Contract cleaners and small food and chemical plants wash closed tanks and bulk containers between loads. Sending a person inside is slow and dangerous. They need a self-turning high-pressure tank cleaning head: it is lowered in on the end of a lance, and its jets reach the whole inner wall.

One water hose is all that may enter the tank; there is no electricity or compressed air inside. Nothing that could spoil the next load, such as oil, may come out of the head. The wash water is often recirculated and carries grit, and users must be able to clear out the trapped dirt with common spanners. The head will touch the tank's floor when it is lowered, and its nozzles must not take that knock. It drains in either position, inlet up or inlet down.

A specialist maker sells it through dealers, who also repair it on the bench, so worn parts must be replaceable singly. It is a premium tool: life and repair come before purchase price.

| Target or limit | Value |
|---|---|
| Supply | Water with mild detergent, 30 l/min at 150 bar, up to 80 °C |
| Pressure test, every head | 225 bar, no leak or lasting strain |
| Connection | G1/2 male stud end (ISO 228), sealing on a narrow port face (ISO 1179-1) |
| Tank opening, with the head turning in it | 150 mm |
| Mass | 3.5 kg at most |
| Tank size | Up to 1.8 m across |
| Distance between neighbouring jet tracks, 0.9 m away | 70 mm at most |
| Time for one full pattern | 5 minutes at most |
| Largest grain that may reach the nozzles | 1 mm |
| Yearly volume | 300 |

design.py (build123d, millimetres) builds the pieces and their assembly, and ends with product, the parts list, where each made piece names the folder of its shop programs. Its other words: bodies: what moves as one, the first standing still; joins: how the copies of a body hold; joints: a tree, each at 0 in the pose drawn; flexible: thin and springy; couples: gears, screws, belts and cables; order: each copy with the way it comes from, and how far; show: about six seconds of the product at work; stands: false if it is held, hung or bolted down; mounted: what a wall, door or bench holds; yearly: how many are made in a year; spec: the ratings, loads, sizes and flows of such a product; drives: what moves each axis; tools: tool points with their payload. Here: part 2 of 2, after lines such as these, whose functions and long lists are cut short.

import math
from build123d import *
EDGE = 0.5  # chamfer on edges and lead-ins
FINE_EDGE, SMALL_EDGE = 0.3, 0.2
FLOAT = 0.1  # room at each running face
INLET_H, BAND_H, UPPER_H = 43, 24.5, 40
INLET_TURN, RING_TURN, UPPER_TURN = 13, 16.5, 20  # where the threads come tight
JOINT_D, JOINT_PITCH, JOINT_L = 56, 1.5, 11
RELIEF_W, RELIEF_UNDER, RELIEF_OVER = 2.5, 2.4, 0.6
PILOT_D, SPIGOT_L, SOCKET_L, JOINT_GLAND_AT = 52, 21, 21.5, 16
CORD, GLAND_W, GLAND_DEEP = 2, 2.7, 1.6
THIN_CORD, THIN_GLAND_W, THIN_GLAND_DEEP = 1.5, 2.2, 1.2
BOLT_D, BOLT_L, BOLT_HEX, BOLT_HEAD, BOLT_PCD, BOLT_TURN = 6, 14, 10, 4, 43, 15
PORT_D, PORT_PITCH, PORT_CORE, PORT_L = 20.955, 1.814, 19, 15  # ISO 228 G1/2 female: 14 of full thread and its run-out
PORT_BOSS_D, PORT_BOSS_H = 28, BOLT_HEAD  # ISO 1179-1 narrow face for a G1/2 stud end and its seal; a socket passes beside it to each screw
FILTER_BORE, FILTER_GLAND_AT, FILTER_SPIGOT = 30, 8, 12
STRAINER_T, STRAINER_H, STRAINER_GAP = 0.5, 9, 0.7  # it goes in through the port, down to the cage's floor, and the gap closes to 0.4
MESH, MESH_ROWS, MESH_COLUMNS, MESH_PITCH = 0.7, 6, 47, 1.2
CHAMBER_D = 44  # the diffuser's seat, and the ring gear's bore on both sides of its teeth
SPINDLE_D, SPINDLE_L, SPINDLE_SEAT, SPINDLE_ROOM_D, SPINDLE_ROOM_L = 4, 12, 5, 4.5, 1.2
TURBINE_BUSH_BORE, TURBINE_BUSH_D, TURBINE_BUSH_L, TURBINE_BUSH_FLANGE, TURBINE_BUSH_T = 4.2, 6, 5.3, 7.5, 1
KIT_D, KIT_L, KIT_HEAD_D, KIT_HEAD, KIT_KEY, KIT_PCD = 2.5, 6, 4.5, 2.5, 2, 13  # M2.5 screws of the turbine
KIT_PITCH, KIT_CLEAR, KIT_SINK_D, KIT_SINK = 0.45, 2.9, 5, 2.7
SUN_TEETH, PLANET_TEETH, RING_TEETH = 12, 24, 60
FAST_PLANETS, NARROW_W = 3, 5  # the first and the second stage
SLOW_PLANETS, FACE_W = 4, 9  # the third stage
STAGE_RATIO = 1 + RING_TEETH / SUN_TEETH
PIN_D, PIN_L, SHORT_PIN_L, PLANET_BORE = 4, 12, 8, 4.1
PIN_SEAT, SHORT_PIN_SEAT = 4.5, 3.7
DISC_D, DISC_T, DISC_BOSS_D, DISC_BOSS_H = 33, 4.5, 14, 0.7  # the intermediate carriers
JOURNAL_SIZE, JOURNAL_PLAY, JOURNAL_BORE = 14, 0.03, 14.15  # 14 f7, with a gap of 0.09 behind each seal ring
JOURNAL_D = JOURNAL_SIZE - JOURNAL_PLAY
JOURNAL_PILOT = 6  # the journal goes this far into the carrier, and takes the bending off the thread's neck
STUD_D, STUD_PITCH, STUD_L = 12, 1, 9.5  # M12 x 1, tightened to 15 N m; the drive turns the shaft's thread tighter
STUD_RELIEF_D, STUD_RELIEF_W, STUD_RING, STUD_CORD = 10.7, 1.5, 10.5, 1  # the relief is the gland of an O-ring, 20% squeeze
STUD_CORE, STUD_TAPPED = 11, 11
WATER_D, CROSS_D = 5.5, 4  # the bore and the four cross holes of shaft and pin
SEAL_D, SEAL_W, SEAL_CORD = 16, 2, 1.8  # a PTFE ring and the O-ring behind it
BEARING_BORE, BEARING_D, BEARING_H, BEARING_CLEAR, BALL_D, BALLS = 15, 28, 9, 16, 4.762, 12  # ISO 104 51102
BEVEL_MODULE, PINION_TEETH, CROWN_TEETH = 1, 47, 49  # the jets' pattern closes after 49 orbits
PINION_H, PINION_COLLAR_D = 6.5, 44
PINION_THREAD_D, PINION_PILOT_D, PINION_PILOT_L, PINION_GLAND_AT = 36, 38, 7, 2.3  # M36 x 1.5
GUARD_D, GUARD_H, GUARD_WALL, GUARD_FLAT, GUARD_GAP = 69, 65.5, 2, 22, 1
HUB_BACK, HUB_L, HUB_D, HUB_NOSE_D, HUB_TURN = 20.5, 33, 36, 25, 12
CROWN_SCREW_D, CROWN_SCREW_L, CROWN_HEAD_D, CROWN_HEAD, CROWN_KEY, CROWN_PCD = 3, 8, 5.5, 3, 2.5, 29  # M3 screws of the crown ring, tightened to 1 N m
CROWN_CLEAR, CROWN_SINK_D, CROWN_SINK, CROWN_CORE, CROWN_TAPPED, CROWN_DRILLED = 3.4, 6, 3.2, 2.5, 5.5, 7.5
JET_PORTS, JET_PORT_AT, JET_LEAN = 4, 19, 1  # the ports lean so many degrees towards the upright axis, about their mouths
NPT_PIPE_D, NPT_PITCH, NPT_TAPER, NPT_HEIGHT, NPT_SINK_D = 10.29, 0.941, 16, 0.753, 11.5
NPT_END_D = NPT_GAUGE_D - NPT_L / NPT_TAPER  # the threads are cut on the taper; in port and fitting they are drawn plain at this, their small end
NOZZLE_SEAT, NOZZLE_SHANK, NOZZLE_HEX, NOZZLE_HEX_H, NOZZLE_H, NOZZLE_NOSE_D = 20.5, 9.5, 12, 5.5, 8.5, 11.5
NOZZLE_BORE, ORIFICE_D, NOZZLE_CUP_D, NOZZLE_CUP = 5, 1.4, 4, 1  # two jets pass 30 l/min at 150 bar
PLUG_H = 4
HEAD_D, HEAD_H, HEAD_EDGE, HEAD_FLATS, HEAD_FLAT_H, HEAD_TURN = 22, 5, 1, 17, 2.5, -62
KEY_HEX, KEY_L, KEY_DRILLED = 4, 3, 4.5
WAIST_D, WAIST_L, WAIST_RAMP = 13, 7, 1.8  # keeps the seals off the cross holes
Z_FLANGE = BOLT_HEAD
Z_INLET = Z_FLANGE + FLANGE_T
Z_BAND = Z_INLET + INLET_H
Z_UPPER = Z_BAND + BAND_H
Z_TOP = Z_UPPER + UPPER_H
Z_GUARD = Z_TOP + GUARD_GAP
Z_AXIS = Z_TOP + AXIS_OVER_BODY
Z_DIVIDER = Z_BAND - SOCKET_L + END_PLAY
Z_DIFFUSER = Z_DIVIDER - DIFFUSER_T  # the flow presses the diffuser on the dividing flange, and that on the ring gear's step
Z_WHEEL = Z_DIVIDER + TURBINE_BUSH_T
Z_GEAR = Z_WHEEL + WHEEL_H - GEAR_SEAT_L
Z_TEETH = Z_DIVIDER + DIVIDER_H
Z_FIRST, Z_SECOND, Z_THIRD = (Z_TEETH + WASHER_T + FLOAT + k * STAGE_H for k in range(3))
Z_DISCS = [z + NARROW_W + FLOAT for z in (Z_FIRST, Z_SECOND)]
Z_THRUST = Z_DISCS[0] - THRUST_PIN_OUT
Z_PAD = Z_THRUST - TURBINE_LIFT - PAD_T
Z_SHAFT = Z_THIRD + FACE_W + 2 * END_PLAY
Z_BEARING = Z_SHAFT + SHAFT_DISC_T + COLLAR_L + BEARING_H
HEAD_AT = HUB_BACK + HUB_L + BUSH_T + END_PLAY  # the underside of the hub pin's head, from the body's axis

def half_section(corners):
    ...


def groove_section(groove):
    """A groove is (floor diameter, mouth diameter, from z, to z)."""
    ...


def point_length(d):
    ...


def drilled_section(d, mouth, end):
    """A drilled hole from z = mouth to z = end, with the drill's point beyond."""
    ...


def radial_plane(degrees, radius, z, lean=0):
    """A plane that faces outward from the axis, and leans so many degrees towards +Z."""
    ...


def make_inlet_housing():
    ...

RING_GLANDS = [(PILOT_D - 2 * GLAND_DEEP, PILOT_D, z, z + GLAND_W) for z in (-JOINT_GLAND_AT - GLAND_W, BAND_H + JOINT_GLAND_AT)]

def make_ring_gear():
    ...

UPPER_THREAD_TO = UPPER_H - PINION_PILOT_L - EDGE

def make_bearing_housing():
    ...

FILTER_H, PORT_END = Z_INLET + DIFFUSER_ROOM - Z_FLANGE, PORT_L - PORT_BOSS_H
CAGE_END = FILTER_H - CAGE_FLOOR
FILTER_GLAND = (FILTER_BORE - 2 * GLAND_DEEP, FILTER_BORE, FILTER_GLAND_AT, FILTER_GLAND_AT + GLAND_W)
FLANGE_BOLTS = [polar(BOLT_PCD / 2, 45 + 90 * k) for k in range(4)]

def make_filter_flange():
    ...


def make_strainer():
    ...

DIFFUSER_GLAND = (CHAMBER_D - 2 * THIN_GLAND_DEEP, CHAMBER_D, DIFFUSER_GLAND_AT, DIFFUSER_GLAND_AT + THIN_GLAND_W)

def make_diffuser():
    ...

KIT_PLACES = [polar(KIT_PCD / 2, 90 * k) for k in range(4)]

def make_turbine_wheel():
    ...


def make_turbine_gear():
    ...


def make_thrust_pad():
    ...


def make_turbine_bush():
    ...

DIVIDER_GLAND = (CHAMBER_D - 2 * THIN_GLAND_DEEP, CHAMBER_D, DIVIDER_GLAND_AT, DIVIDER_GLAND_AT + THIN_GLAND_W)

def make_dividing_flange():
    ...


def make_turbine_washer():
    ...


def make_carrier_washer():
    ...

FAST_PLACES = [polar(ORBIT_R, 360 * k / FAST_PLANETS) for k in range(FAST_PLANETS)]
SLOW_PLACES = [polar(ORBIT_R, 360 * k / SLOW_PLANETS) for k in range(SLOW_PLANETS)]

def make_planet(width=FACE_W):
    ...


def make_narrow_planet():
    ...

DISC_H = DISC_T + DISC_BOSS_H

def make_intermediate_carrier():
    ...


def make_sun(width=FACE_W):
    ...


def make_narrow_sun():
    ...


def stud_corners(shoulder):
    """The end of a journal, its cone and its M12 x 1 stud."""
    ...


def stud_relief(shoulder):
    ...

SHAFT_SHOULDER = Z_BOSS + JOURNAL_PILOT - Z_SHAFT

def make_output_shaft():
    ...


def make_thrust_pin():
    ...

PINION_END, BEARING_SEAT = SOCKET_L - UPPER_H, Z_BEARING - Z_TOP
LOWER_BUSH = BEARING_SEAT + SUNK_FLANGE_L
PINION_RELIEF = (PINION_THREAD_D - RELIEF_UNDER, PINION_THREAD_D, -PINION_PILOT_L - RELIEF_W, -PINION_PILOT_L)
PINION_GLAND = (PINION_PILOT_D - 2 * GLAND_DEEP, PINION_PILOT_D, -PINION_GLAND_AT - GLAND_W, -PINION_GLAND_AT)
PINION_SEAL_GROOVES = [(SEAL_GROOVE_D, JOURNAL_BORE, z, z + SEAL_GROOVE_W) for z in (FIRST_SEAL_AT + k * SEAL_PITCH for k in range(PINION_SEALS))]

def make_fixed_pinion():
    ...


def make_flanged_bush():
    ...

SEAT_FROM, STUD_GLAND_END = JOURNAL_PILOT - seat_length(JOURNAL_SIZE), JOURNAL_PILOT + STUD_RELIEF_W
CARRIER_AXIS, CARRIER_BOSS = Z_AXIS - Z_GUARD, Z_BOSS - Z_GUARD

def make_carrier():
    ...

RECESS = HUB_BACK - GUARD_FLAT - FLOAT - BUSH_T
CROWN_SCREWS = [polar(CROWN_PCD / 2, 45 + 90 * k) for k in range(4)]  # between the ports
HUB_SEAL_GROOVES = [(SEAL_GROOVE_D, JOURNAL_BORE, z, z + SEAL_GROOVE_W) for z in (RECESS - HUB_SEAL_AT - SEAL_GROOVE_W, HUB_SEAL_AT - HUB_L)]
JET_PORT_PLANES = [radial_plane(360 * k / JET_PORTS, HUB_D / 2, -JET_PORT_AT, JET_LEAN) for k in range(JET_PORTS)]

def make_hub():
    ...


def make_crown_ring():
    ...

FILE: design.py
PIN_SHOULDER = HEAD_AT - GUARD_FLAT + JOURNAL_PILOT
PIN_CROSS_Z = HEAD_AT - HUB_BACK - JET_PORT_AT
PIN_BORE_END = PIN_CROSS_Z - CROSS_D / 2 - EDGE
PIN_WAIST = [(JOURNAL_D, PIN_CROSS_Z - WAIST_L / 2 - WAIST_RAMP), (WAIST_D, PIN_CROSS_Z - WAIST_L / 2), (WAIST_D, PIN_CROSS_Z + WAIST_L / 2), (JOURNAL_D, PIN_CROSS_Z + WAIST_L / 2 + WAIST_RAMP)]
PIN_SECTION = [(0, -HEAD_H), (HEAD_D, -HEAD_H, HEAD_EDGE), (HEAD_D, 0, FINE_EDGE), (JOURNAL_D, 0), *PIN_WAIST, *stud_corners(PIN_SHOULDER),
               (WATER_D, PIN_BORE_END), (0, PIN_BORE_END - point_length(WATER_D))]
PIN_CROSS_PLANES = [radial_plane(90 * k, WAIST_D / 2, PIN_CROSS_Z) for k in range(4)]


def make_hub_pin():
    with BuildPart() as pin:
        revolve(half_section(PIN_SECTION), Axis.Z)
        revolve(groove_section(stud_relief(PIN_SHOULDER)), Axis.Z, mode=Mode.SUBTRACT)
        revolve(drilled_section(KEY_HEX, -HEAD_H, KEY_DRILLED - HEAD_H), Axis.Z, mode=Mode.SUBTRACT)
        with BuildSketch(Plane.XY.offset(-HEAD_H)):
            RegularPolygon(KEY_HEX / 2, 6, major_radius=False)
        extrude(amount=KEY_L, mode=Mode.SUBTRACT)
        with BuildSketch(Plane.XY.offset(-HEAD_H)):
            Circle(HEAD_D)
            Rectangle(HEAD_FLATS, HEAD_D + 2, mode=Mode.SUBTRACT)
        extrude(amount=HEAD_FLAT_H, mode=Mode.SUBTRACT)
        with Locations(*PIN_CROSS_PLANES):
            Hole(CROSS_D / 2, WAIST_D / 2 - CROSS_D / 2 - FLOAT)
    return pin.part


# ================================================================ bought parts
def hexagon(flats, height):
    """A hexagon head on z = 0, with its corners turned off."""
    with BuildPart() as head:
        with BuildSketch():
            RegularPolygon(flats / 2, 6, major_radius=False)
        extrude(amount=height)
        land, over, drop = 0.98 * flats, 1.2 * flats, 0.065 * flats
        revolve(half_section([(0, 0), (land, 0), (over, drop), (over, height - drop), (land, height), (0, height)]), Axis.Z, mode=Mode.INTERSECT)
    return head.part


def shank_section(d, length):
    return half_section([(0, 0), (0, -length), (d, -length, 0.1 * d), (d, 0)])


NPT_SHOWING = NOZZLE_SEAT - HUB_D / 2
NPT_SHANK = [(0, 0), (0, -NOZZLE_SHANK), (NPT_END_D, -NOZZLE_SHANK, NPT_HEIGHT), (NPT_END_D, -NPT_SHOWING), (NPT_PIPE_D, 0)]


def make_nozzle():
    with BuildPart() as nozzle:
        add(hexagon(NOZZLE_HEX, NOZZLE_HEX_H))
        revolve(half_section(NPT_SHANK), Axis.Z)
        revolve(half_section([(0, NOZZLE_HEX_H), (NOZZLE_NOSE_D, NOZZLE_HEX_H), (NOZZLE_NOSE_D, NOZZLE_H, EDGE), (0, NOZZLE_H)]), Axis.Z)
        revolve(half_section([(0, -NOZZLE_SHANK), (NOZZLE_BORE, -NOZZLE_SHANK), (NOZZLE_BORE, 0), (ORIFICE_D, NOZZLE_HEX_H), (ORIFICE_D, NOZZLE_H - NOZZLE_CUP),
                              (NOZZLE_CUP_D, NOZZLE_H - NOZZLE_CUP), (NOZZLE_CUP_D, NOZZLE_H), (0, NOZZLE_H)]), Axis.Z, mode=Mode.SUBTRACT)
    return nozzle.part


def make_port_plug():
    with BuildPart() as plug:
        add(hexagon(NOZZLE_HEX, PLUG_H))
        revolve(half_section(NPT_SHANK), Axis.Z)
        revolve(drilled_section(NOZZLE_CUP_D, PLUG_H, PLUG_H - NOZZLE_CUP), Axis.Z, mode=Mode.SUBTRACT)
    return plug.part


def make_flange_screw():
    with BuildPart() as screw:
        add(hexagon(BOLT_HEX, BOLT_HEAD))
        revolve(shank_section(BOLT_D, BOLT_L), Axis.Z)
    return screw.part


def make_turbine_screw(d=KIT_D, length=KIT_L, head_d=KIT_HEAD_D, head=KIT_HEAD, key=KIT_KEY):
    with BuildPart() as screw:
        revolve(half_section([(0, 0), (head_d, 0), (head_d, head, FINE_EDGE), (0, head)]), Axis.Z)
        revolve(shank_section(d, length), Axis.Z)
        with BuildSketch(Plane.XY.offset(head)):
            RegularPolygon(key / 2, 6, major_radius=False)
        extrude(amount=-0.55 * head, mode=Mode.SUBTRACT)
    return screw.part


def make_crown_screw():
    return make_turbine_screw(CROWN_SCREW_D, CROWN_SCREW_L, CROWN_HEAD_D, CROWN_HEAD, CROWN_KEY)


def make_dowel(d, length):
    with BuildPart() as dowel:
        revolve(half_section([(0, 0), (d, 0, 0.1 * d), (d, length, 0.1 * d), (0, length)]), Axis.Z)
    return dowel.part


def make_o_ring(bore, cord):
    with BuildPart() as ring:
        Torus((bore + cord) / 2, cord / 2)
    return ring.part


def make_seal_ring():
    with BuildPart() as ring:
        Cylinder(SEAL_D / 2, SEAL_W)
        Hole(JOURNAL_D / 2)
    return ring.part


BALL_TRACK = (BEARING_BORE + BEARING_D) / 4


def make_bearing_washer(bore, d):
    with BuildPart() as washer:
        Cylinder(d / 2, (BEARING_H - 0.55 * BALL_D) / 2, align=(Align.CENTER, Align.CENTER, Align.MIN))
        Hole(bore / 2)
        fillet(washer.edges().filter_by(GeomType.CIRCLE).group_by(Axis.Z)[0], FINE_EDGE)
        with Locations((0, 0, BEARING_H / 2 + 0.02 * BALL_D - 0.02)):
            Torus(BALL_TRACK, 0.52 * BALL_D, mode=Mode.SUBTRACT)
    return washer.part


def make_ball_cage():
    with BuildPart() as cage:
        Cylinder(BALL_TRACK + 0.58 * BALL_D, 0.35 * BALL_D)
        Hole(BALL_TRACK - 0.58 * BALL_D)
        with PolarLocations(BALL_TRACK, BALLS):
            Sphere(BALL_D / 2)
    return cage.part


# ================================================================ places
def middle(groove):
    return (groove[2] + groove[3]) / 2


FLIP = Rot(180, 0, 0)
TRAIN = Rot(0, 0, RING_TURN)  # the gears stand as the ring gear does
SUN_TURN = Rot(0, 0, 180 / SUN_TEETH)
FILTER = Location((0, 0, Z_FLANGE), (0, 0, INLET_TURN + BOLT_TURN - 45))
AXIS_2 = Location((0, 0, Z_AXIS), (-90, 0, 0))
HUB = AXIS_2 * Location((0, 0, -HUB_BACK), (0, 0, HUB_TURN))
PINION_TURN = -90 + (180 + (90 - HUB_TURN) * CROWN_TEETH) / PINION_TEETH  # a tooth in the crown's lowest gap
PORTS = [HUB * plane.offset(NOZZLE_SEAT - HUB_D / 2).location for plane in JET_PORT_PLANES]
SEALS = [Pos(0, 0, Z_TOP + middle(g)) for g in PINION_SEAL_GROOVES] + [HUB * Pos(0, 0, middle(g)) for g in HUB_SEAL_GROOVES]
BUSHES = [Pos(0, 0, Z_TOP + PINION_H) * FLIP, HUB * Pos(0, 0, RECESS) * FLIP, HUB * Pos(0, 0, -HUB_L), Pos(0, 0, Z_TOP + LOWER_BUSH)]
NARROW_PLANETS = [TRAIN * Pos(x, y, z) for z in (Z_FIRST, Z_SECOND) for x, y in FAST_PLACES]
SHORT_PINS = [TRAIN * Pos(x, y, z + SHORT_PIN_SEAT - SHORT_PIN_L) for z in Z_DISCS for x, y in FAST_PLACES]
PLANETS = [TRAIN * Pos(x, y, Z_THIRD) for x, y in SLOW_PLACES]
PLANET_PINS = [TRAIN * Pos(x, y, Z_SHAFT + PIN_SEAT - PIN_L) for x, y in SLOW_PLACES]
STUD_RINGS = [Pos(0, 0, Z_SHAFT + middle(stud_relief(SHAFT_SHOULDER))), AXIS_2 * Pos(0, 0, middle(stud_relief(PIN_SHOULDER)) - HEAD_AT)]
JOINT_RING, PINION_RING, FILTER_RING, CHAMBER_RING = PILOT_D - 2 * CORD, PINION_PILOT_D - 2 * CORD, FILTER_BORE - 2 * CORD, CHAMBER_D - 2 * THIN_CORD

if __name__ == "__main__":
    planet, planet_pin, narrow_planet, short_pin = make_planet(), make_dowel(PIN_D, PIN_L), make_narrow_planet(), make_dowel(PIN_D, SHORT_PIN_L)
    disc, disc_washer, bush, chamber_o_ring = make_intermediate_carrier(), make_carrier_washer(), make_flanged_bush(), make_o_ring(CHAMBER_RING, THIN_CORD)
    nozzle, plug, flange_screw, turbine_screw, crown_screw = make_nozzle(), make_port_plug(), make_flange_screw(), make_turbine_screw(), make_crown_screw()
    seal_ring, seal_o_ring, joint_o_ring, stud_o_ring = make_seal_ring(), make_o_ring(SEAL_D, SEAL_CORD), make_o_ring(JOINT_RING, CORD), make_o_ring(STUD_RING, STUD_CORD)
    assembly = Compound(children=[
        Location((0, 0, Z_INLET), (0, 0, INLET_TURN)) * make_inlet_housing(),  # Inlet housing-1
        TRAIN * Pos(0, 0, Z_BAND) * make_ring_gear(),  # Ring gear-1
        Location((0, 0, Z_UPPER), (0, 0, UPPER_TURN)) * make_bearing_housing(),  # Bearing housing-1
        *[Pos(0, 0, Z_BAND + middle(g)) * joint_o_ring for g in RING_GLANDS],  # Body O-ring
        FILTER * make_filter_flange(),  # Filter flange-1
        FILTER * Pos(0, 0, middle(FILTER_GLAND)) * make_o_ring(FILTER_RING, CORD),  # Filter O-ring-1
        FILTER * Pos(0, 0, CAGE_END - STRAINER_H) * make_strainer(),  # Strainer-1
        *[FILTER * Pos(x, y, 0) * FLIP * flange_screw for x, y in FLANGE_BOLTS],  # Flange screw
        Pos(0, 0, Z_DIFFUSER) * make_diffuser(),  # Diffuser-1
        Pos(0, 0, Z_DIVIDER - SPINDLE_SEAT) * make_dowel(SPINDLE_D, SPINDLE_L),  # Turbine spindle-1
        TRAIN * SUN_TURN * Pos(0, 0, Z_WHEEL) * make_turbine_wheel(),  # Turbine wheel-1
        Pos(0, 0, Z_WHEEL) * make_turbine_bush(),  # Turbine bush-1
        TRAIN * SUN_TURN * Pos(0, 0, Z_GEAR) * make_turbine_gear(),  # Turbine gear-1
        Pos(0, 0, Z_PAD) * make_thrust_pad(),  # Thrust pad-1
        *[TRAIN * SUN_TURN * Pos(x, y, Z_WHEEL + KIT_SINK) * FLIP * turbine_screw for x, y in KIT_PLACES],  # Turbine screw
        Pos(0, 0, Z_DIVIDER) * make_dividing_flange(),  # Dividing flange-1
        *[Pos(0, 0, z) * chamber_o_ring for z in (Z_DIFFUSER + middle(DIFFUSER_GLAND), Z_DIVIDER + middle(DIVIDER_GLAND))],  # Chamber O-ring
        Pos(0, 0, Z_TEETH) * make_turbine_washer(),  # Turbine washer-1
        *[place * narrow_planet for place in NARROW_PLANETS],  # Narrow planet
        *[place * short_pin for place in SHORT_PINS],  # Short planet pin
        *[TRAIN * Pos(0, 0, z) * disc for z in Z_DISCS],  # Intermediate carrier
        *[Pos(0, 0, z + DISC_T) * disc_washer for z in Z_DISCS],  # Carrier washer
        TRAIN * SUN_TURN * Pos(0, 0, Z_DISCS[0] + DISC_H) * make_narrow_sun(),  # Narrow sun-1
        TRAIN * SUN_TURN * Pos(0, 0, Z_DISCS[1] + DISC_H) * make_sun(),  # Sun-1
        *[place * planet for place in PLANETS],  # Planet
        *[place * planet_pin for place in PLANET_PINS],  # Planet pin
        TRAIN * Pos(0, 0, Z_SHAFT) * make_output_shaft(),  # Output shaft-1
        Pos(0, 0, Z_THRUST) * make_thrust_pin(),  # Thrust pin-1
        Pos(0, 0, Z_BEARING - BEARING_H) * make_bearing_washer(BEARING_BORE, BEARING_D - 0.2),  # Thrust bearing shaft race-1
        Pos(0, 0, Z_BEARING - BEARING_H / 2) * make_ball_cage(),  # Thrust bearing balls-1
        Pos(0, 0, Z_BEARING) * FLIP * make_bearing_washer(BEARING_CLEAR, BEARING_D),  # Thrust bearing housing race-1
        Location((0, 0, Z_TOP), (0, 0, PINION_TURN)) * make_fixed_pinion(),  # Fixed pinion-1
        Pos(0, 0, Z_TOP + middle(PINION_GLAND)) * make_o_ring(PINION_RING, CORD),  # Pinion O-ring-1
        *[place * seal_ring for place in SEALS],  # Seal ring
        *[place * seal_o_ring for place in SEALS],  # Seal O-ring
        *[place * bush for place in BUSHES],  # Flanged bush
        Pos(0, 0, Z_GUARD) * make_carrier(),  # Carrier-1
        HUB * make_hub(),  # Hub-1
        HUB * make_crown_ring(),  # Crown ring-1
        *[HUB * Pos(x, y, -CROWN_SINK) * crown_screw for x, y in CROWN_SCREWS],  # Crown screw
        AXIS_2 * Location((0, 0, -HEAD_AT), (0, 0, HEAD_TURN)) * make_hub_pin(),  # Hub pin-1
        *[place * stud_o_ring for place in STUD_RINGS],  # Stud O-ring
        *[place * nozzle for place in PORTS[0::2]],  # Nozzle
        *[place * plug for place in PORTS[1::2]],  # Port plug
    ])


# ================================================================ product
def copies(name, *numbers):
    return [f"{name}-{n}" for n in numbers]


def thread(male, d, pitch, start, end):
    return {"male": male, "d": d, "pitch": pitch, "from": start if isinstance(start, list) else [0, 0, start], "to": end if isinstance(end, list) else [0, 0, end]}


def steel(folder, *threads):
    return {"folder": folder, "material": "stainless steel 316", "finish": "stainless steel", **({"threads": list(threads)} if threads else {})}


def ptfe(folder):
    return {"folder": folder, "material": "PTFE", "finish": "dark grey plastic"}  # carbon-filled PTFE


def peek(folder):
    return {"folder": folder, "material": "PPSU", "finish": "beige plastic"}


def o_ring(bore, cord):
    return {"bought": f"ORING {bore}x{cord}", "material": "rubber FKM", "finish": "black rubber"}


def stainless(name, **more):
    return {"bought": name, "material": "stainless steel 316", "finish": "stainless steel", **more}


def bearing(grams):
    return {"bought": "thrust ball bearing 51102, 15 x 28 x 9", "material": "stainless steel 420", "finish": "ground steel", "grams": grams}  # hard stainless, run in the water without grease


def put(names, way=None, travel=None):
    return {"put": names if isinstance(names, list) else [names], **({"from": way, "travel": travel} if way else {})}


def outward(place):
    return list(Plane(place).z_dir)


def upright_hinge(name, on, at):
    return {"name": name, "type": "hinge", "on": on, "moves": name, "at": list(at), "axis": UP}


def stage_couples(carrier, planet, numbers, sun_joint, sun):
    """One stage: its planets roll in the ring gear, and its sun meshes with them."""
    return [*[{"follows": f"{planet.lower()} {n}", "drive": carrier, "ratio": -RING_TEETH / PLANET_TEETH, "between": [f"{planet}-{n}", "Ring gear-1"]} for n in numbers],
            {"follows": sun_joint, "drive": f"{planet.lower()} {numbers[0]}", "ratio": -STAGE_RATIO * PLANET_TEETH / RING_TEETH, "between": [sun, f"{planet}-{numbers[0]}"]}]


def stage_steps(name, k, sun, numbers):
    """An intermediate carrier is built up and put in, and then its planets."""
    return [{"group": name, "steps": [put(f"Intermediate carrier-{k}"), put(sun, UP, 10), put(copies("Short planet pin", *numbers), DOWN, 10), put(f"Carrier washer-{k}", UP, 15)]},
            put(f"@{name}", DOWN, 55), put(copies("Narrow planet", *numbers), DOWN, 45)]


UP, DOWN, FRONT = [0, 0, 1], [0, 0, -1], [0, -1, 0]
FIRST, SECOND, THIRD = range(1, FAST_PLANETS + 1), range(FAST_PLANETS + 1, 2 * FAST_PLANETS + 1), range(1, SLOW_PLANETS + 1)
NPT_THREAD = {**thread(True, NPT_END_D, NPT_PITCH, -NPT_SHOWING, -NOZZLE_SHANK), "taper": f"1:{NPT_TAPER}"}
NOZZLE_TIPS = [list((place * Pos(0, 0, NOZZLE_H)).position) for place in PORTS[0::2]]
JET_FORCE = 43  # N on each of two nozzles, at 30 l/min and 150 bar

# There are no electrics: the one supply is the wash water, and the head stops when the pump does.
product = {
    "name": "Orbital tank cleaning head",
    "yearly": 300,
    "pieces": {
        "Inlet housing": steel("inlet_housing", thread(False, JOINT_D, JOINT_PITCH, INLET_H, INLET_H - JOINT_L)),  # its plain band bears the laser-marked warning
        "Ring gear": steel("ring_gear", thread(True, JOINT_D, JOINT_PITCH, -RELIEF_W, -JOINT_L), thread(True, JOINT_D, JOINT_PITCH, BAND_H + RELIEF_W, BAND_H + JOINT_L)),
        "Bearing housing": steel("bearing_housing", thread(False, JOINT_D, JOINT_PITCH, 0, JOINT_L), thread(False, PINION_THREAD_D, JOINT_PITCH, UPPER_THREAD_TO, SOCKET_L)),
        "Filter flange": steel("filter_flange", thread(False, PORT_D, PORT_PITCH, -PORT_BOSS_H, PORT_END)),
        "Strainer": {**steel("strainer"), "flexible": True},
        "Diffuser": steel("diffuser"),
        "Turbine wheel": steel("turbine_wheel"),
        "Turbine gear": steel("turbine_gear"),
        "Turbine bush": ptfe("turbine_bush"),
        "Thrust pad": ptfe("thrust_pad"),
        "Dividing flange": steel("dividing_flange"),
        "Turbine washer": steel("turbine_washer"),
        "Narrow planet": peek("narrow_planet"),
        "Planet": peek("planet"),
        "Intermediate carrier": steel("intermediate_carrier"),
        "Narrow sun": steel("narrow_sun"),
        "Sun": steel("sun"),
        "Carrier washer": ptfe("carrier_washer"),
        "Output shaft": steel("output_shaft", thread(True, STUD_D, STUD_PITCH, SHAFT_SHOULDER + STUD_RELIEF_W, SHAFT_SHOULDER + STUD_L)),
        "Thrust pin": steel("thrust_pin"),
        "Fixed pinion": steel("fixed_pinion", thread(True, PINION_THREAD_D, JOINT_PITCH, PINION_RELIEF[2], PINION_END)),
        "Flanged bush": ptfe("flanged_bush"),
        "Carrier": steel("carrier", thread(False, STUD_D, STUD_PITCH, CARRIER_BOSS + STUD_GLAND_END, CARRIER_BOSS + JOURNAL_PILOT + STUD_TAPPED),
                         thread(False, STUD_D, STUD_PITCH, [0, STUD_GLAND_END - GUARD_FLAT, CARRIER_AXIS], [0, JOURNAL_PILOT + STUD_TAPPED - GUARD_FLAT, CARRIER_AXIS])),
        "Hub": steel("hub"),
        "Crown ring": {**steel("crown_ring"), "material": "stainless steel Nitronic 60"},  # it doesn't seize on the 316 pinion
        "Hub pin": steel("hub_pin", thread(True, STUD_D, STUD_PITCH, PIN_SHOULDER + STUD_RELIEF_W, PIN_SHOULDER + STUD_L)),
        "Nozzle": stainless(f"solid jet nozzle 1/8 NPT, {ORIFICE_D} mm, 275 bar", grams=11, threads=[NPT_THREAD]),
        "Port plug": stainless("hexagon head plug 1/8 NPT, 275 bar", grams=10, threads=[NPT_THREAD]),
        "Flange screw": stainless(f"ISO4017 M{BOLT_D}x{BOLT_L}"),
        "Turbine screw": stainless(f"ISO4762 M{KIT_D}x{KIT_L}"),
        "Crown screw": stainless(f"ISO4762 M{CROWN_SCREW_D}x{CROWN_SCREW_L}"),
        "Turbine spindle": stainless(f"ISO2338 {SPINDLE_D}x{SPINDLE_L}"),
        "Short planet pin": stainless(f"ISO2338 {PIN_D}x{SHORT_PIN_L}"),
        "Planet pin": stainless(f"ISO2338 {PIN_D}x{PIN_L}"),
        "Thrust bearing shaft race": bearing(9.1),
        "Thrust bearing balls": bearing(6),
        "Thrust bearing housing race": bearing(8.9),
        "Seal ring": {"bought": f"rotary seal ring {JOURNAL_SIZE} x {SEAL_D} x {SEAL_W}, carbon-filled PTFE, for ISO 7425-2 groove", "material": "PTFE", "finish": "dark grey plastic", "grams": 0.2, "flexible": True},
        "Seal O-ring": o_ring(SEAL_D, SEAL_CORD),
        "Stud O-ring": o_ring(STUD_RING, STUD_CORD),
        "Body O-ring": o_ring(JOINT_RING, CORD),
        "Pinion O-ring": o_ring(PINION_RING, CORD),
        "Filter O-ring": o_ring(FILTER_RING, CORD),
        "Chamber O-ring": o_ring(CHAMBER_RING, THIN_CORD),
    },
    "bodies": {
        "body": ["Filter flange-1", "Inlet housing-1", "Ring gear-1", "Bearing housing-1", "Fixed pinion-1"],
        "carrier": ["Carrier-1", "Output shaft-1", "Hub pin-1", "Thrust pin-1", "Thrust bearing shaft race-1", *copies("Planet pin", *THIRD), *copies("Stud O-ring", 1, 2)],
        "hub": ["Hub-1", "Crown ring-1", *copies("Crown screw", 1, 2, 3, 4), *copies("Nozzle", 1, 2), *copies("Port plug", 1, 2), *copies("Flanged bush", 2, 3), *copies("Seal ring", 4, 5), *copies("Seal O-ring", 4, 5)],
        "ball cage": ["Thrust bearing balls-1"],
        "second stage": ["Intermediate carrier-2", "Sun-1", "Carrier washer-2", *copies("Short planet pin", *SECOND)],
        "first stage": ["Intermediate carrier-1", "Narrow sun-1", "Carrier washer-1", *copies("Short planet pin", *FIRST)],
        "turbine": ["Turbine wheel-1", "Turbine gear-1", "Turbine bush-1", "Thrust pad-1", *copies("Turbine screw", 1, 2, 3, 4)],
        **{f"narrow planet {n}": [f"Narrow planet-{n}"] for n in (*FIRST, *SECOND)},
        **{f"planet {n}": [f"Planet-{n}"] for n in THIRD},
    },
    "joins": [
        ["Turbine spindle-1", "Diffuser-1", "press"], ["Turbine bush-1", "Turbine wheel-1", "press"], ["Thrust pin-1", "Output shaft-1", "press"],
        ["Thrust pad-1", "Turbine gear-1", "press"], ["Turbine washer-1", "Dividing flange-1", "press"], ["Strainer-1", "Filter flange-1", "press"],
        *[[f"Carrier washer-{k}", f"Intermediate carrier-{k}", "press"] for k in (1, 2)],
        ["Narrow sun-1", "Intermediate carrier-1", "press"], ["Sun-1", "Intermediate carrier-2", "press"],
        *[[f"Short planet pin-{n}", f"Intermediate carrier-{1 if n in FIRST else 2}", "press"] for n in (*FIRST, *SECOND)],
        *[[f"Planet pin-{n}", "Output shaft-1", "press"] for n in THIRD],
        ["Thrust bearing shaft race-1", "Output shaft-1", "press"],  # a light push fit against the collar
        ["Flanged bush-1", "Fixed pinion-1", "press"], ["Flanged bush-2", "Hub-1", "press"], ["Flanged bush-3", "Hub-1", "press"], ["Flanged bush-4", "Fixed pinion-1", "press"],
        # Low-strength threadlocker, and thread sealant on the NPT tapers; both let go to a spanner
        ["Fixed pinion-1", "Bearing housing-1", "glue"], ["Output shaft-1", "Carrier-1", "glue"], ["Hub pin-1", "Carrier-1", "glue"],
        *[[screw, "Turbine gear-1", "glue"] for screw in copies("Turbine screw", 1, 2, 3, 4)],
        *[[screw, "Hub-1", "glue"] for screw in copies("Crown screw", 1, 2, 3, 4)],
        *[[fitting, "Hub-1", "glue"] for fitting in (*copies("Nozzle", 1, 2), *copies("Port plug", 1, 2))],
    ],
    "joints": [
        {"name": "orbit", "type": "hinge", "on": "body", "moves": "carrier", "at": [0, 0, Z_TOP], "axis": UP},
        {"name": "spin", "type": "hinge", "on": "carrier", "moves": "hub", "at": [0, -HUB_BACK - JET_PORT_AT, Z_AXIS], "axis": FRONT},
        upright_hinge("ball cage", "body", (0, 0, Z_BEARING - BEARING_H / 2)),  # it rolls round at half the orbit's speed
        upright_hinge("second stage", "body", (0, 0, Z_DISCS[1] + DISC_H)),
        upright_hinge("first stage", "body", (0, 0, Z_DISCS[0] + DISC_H)),
        upright_hinge("turbine", "body", (0, 0, Z_WHEEL + TURBINE_BUSH_L / 2)),
        *[upright_hinge(f"planet {n}", "carrier", (place * Pos(0, 0, FACE_W / 2)).position) for n, place in enumerate(PLANETS, 1)],
        *[upright_hinge(f"narrow planet {n}", "first stage" if n in FIRST else "second stage", (place * Pos(0, 0, NARROW_W / 2)).position) for n, place in enumerate(NARROW_PLANETS, 1)],
    ],
    "couples": [
        {"follows": "spin", "drive": "orbit", "ratio": -PINION_TEETH / CROWN_TEETH, "between": ["Crown ring-1", "Fixed pinion-1"]},
        *stage_couples("orbit", "Planet", THIRD, "second stage", "Sun-1"),
        *stage_couples("second stage", "Narrow planet", SECOND, "first stage", "Narrow sun-1"),
        *stage_couples("first stage", "Narrow planet", FIRST, "turbine", "Turbine gear-1"),
    ],
    # At 30 l/min four jets of 25 m/s bring 0.108 N m, of which the standing turbine takes 70%. Through 216 : 1 at 62% that is 10 N m,
    # which falls to 6 N m at 12 rpm. There is no controller: the drag sets the speed. Each seal under pressure takes 1 N m, and bearings
    # and bevel 0.7: 3.7 N m and 19 rpm as a rule, 5.7 N m and 13 rpm once the pressure is between the shaft's seals.
    "drives": [{"joint": "orbit", "by": ["Diffuser-1", "Turbine wheel-1"], "rated": 6, "peak": 10, "speed": 72, "brake": False}],
    "tools": [{"on": f"Nozzle-{n}", "at": tip, "payload_kg": 0} for n, tip in enumerate(NOZZLE_TIPS, 1)],
    # From the ring gear to the filter the head stands on its guard, so that gears and washers drop in from above
    "order": [
        put("Bearing housing-1"),
        {"group": "pinion", "steps": [put("Fixed pinion-1"), put(copies("Seal O-ring", 1, 2, 3), UP, 30), put(copies("Seal ring", 1, 2, 3), UP, 30),
                                      put("Flanged bush-1", UP, 10), put("Flanged bush-4", DOWN, 12), put("Pinion O-ring-1", DOWN, 20)]},
        put("@pinion", UP, 25),
        # The thrust bearing comes apart: a sleeve presses its shaft race on alone, with the shaft's disc on the anvil, so no force passes the balls.
        {"group": "shaft", "steps": [put("Output shaft-1"), put("Thrust bearing shaft race-1", UP, 50), put(["Thrust pin-1", *copies("Planet pin", *THIRD)], DOWN, 10),
                                     put("Thrust bearing balls-1", UP, 50), put("Thrust bearing housing race-1", UP, 50), put("Stud O-ring-1", UP, 12)]},
        put("@shaft", DOWN, 70),
        put("Carrier-1", UP, 25),
        {"group": "ring", "steps": [put("Ring gear-1"), put("Body O-ring-1", DOWN, 10), put("Body O-ring-2", UP, 10)]},
        put("@ring", DOWN, 45),
        put(copies("Planet", *THIRD), DOWN, 55),
        *stage_steps("second stage", 2, "Sun-1", SECOND),
        *stage_steps("first stage", 1, "Narrow sun-1", FIRST),
        {"group": "divider", "steps": [put("Dividing flange-1"), put("Chamber O-ring-2", UP, 10), put("Turbine washer-1", UP, 10)]},
        put("@divider", DOWN, 30),
        {"group": "turbine", "steps": [put("Turbine wheel-1"), put("Turbine bush-1", DOWN, 12), put("Turbine gear-1", UP, 10),
                                       put(copies("Turbine screw", 1, 2, 3, 4), DOWN, 15), put("Thrust pad-1", UP, 6)]},
        put("@turbine", DOWN, 40),
        {"group": "diffuser", "steps": [put("Diffuser-1"), put("Turbine spindle-1", UP, 10), put("Chamber O-ring-1", DOWN, 10)]},
        {"group": "inlet", "steps": [put("Inlet housing-1"), put("@diffuser", UP, 30)]},
        put("@inlet", DOWN, 25),
        {"group": "filter", "steps": [put("Filter flange-1"), put("Filter O-ring-1", UP, 22), put("Strainer-1", DOWN, 26)]},
        put("@filter", DOWN, 25),
        put(copies("Flange screw", 1, 2, 3, 4), DOWN, 20),
        {"group": "hub", "steps": [put("Hub-1"), put(copies("Seal O-ring", 4, 5), FRONT, 35), put(copies("Seal ring", 4, 5), FRONT, 35),
                                   put("Flanged bush-2", [0, 1, 0], 10), put("Flanged bush-3", FRONT, 10),
                                   put("Crown ring-1", [0, 1, 0], 15), put(copies("Crown screw", 1, 2, 3, 4), [0, 1, 0], 15)]},
        put("@hub", FRONT, 25),
        {"group": "pin", "steps": [put("Hub pin-1"), put("Stud O-ring-2", [0, 1, 0], 12)]},
        put("@pin", FRONT, 55),
        *[put(name, outward(place), 15) for name, place in zip(("Nozzle-1", "Port plug-1", "Nozzle-2", "Port plug-2"), PORTS)],
    ],
    "show": [{"move": {"orbit": 432}, "seconds": 6, "steady": True}],
    "stands": False,
    "mounted": ["Filter flange-1"],
    "spec": {
        "size": [GUARD_D, GUARD_D / 2 + HEAD_AT + HEAD_H, Z_GUARD + GUARD_H],
        "grams": 2800,
        "mates": [["Filter flange-1", "G1/2"]],
        "loads": [*[{"in": name, "bar": 150} for name in ("Inlet housing-1", "Ring gear-1", "Bearing housing-1", "Hub-1")],
                  *[{"on": f"Nozzle-{n}", "newtons": JET_FORCE, "way": [-v for v in outward(place)]} for n, place in enumerate(PORTS[0::2], 1)],
                  {"joint": "orbit", "newton_metres": 6}],
        "flows": [{"of": "water", "bar": 150, "in": [0, 0, Z_FLANGE - PORT_BOSS_H / 2], "out": list((place * Pos(0, 0, NOZZLE_HEX_H + 1)).position), "bore": MESH} for place in PORTS[0::2]],
    },
}
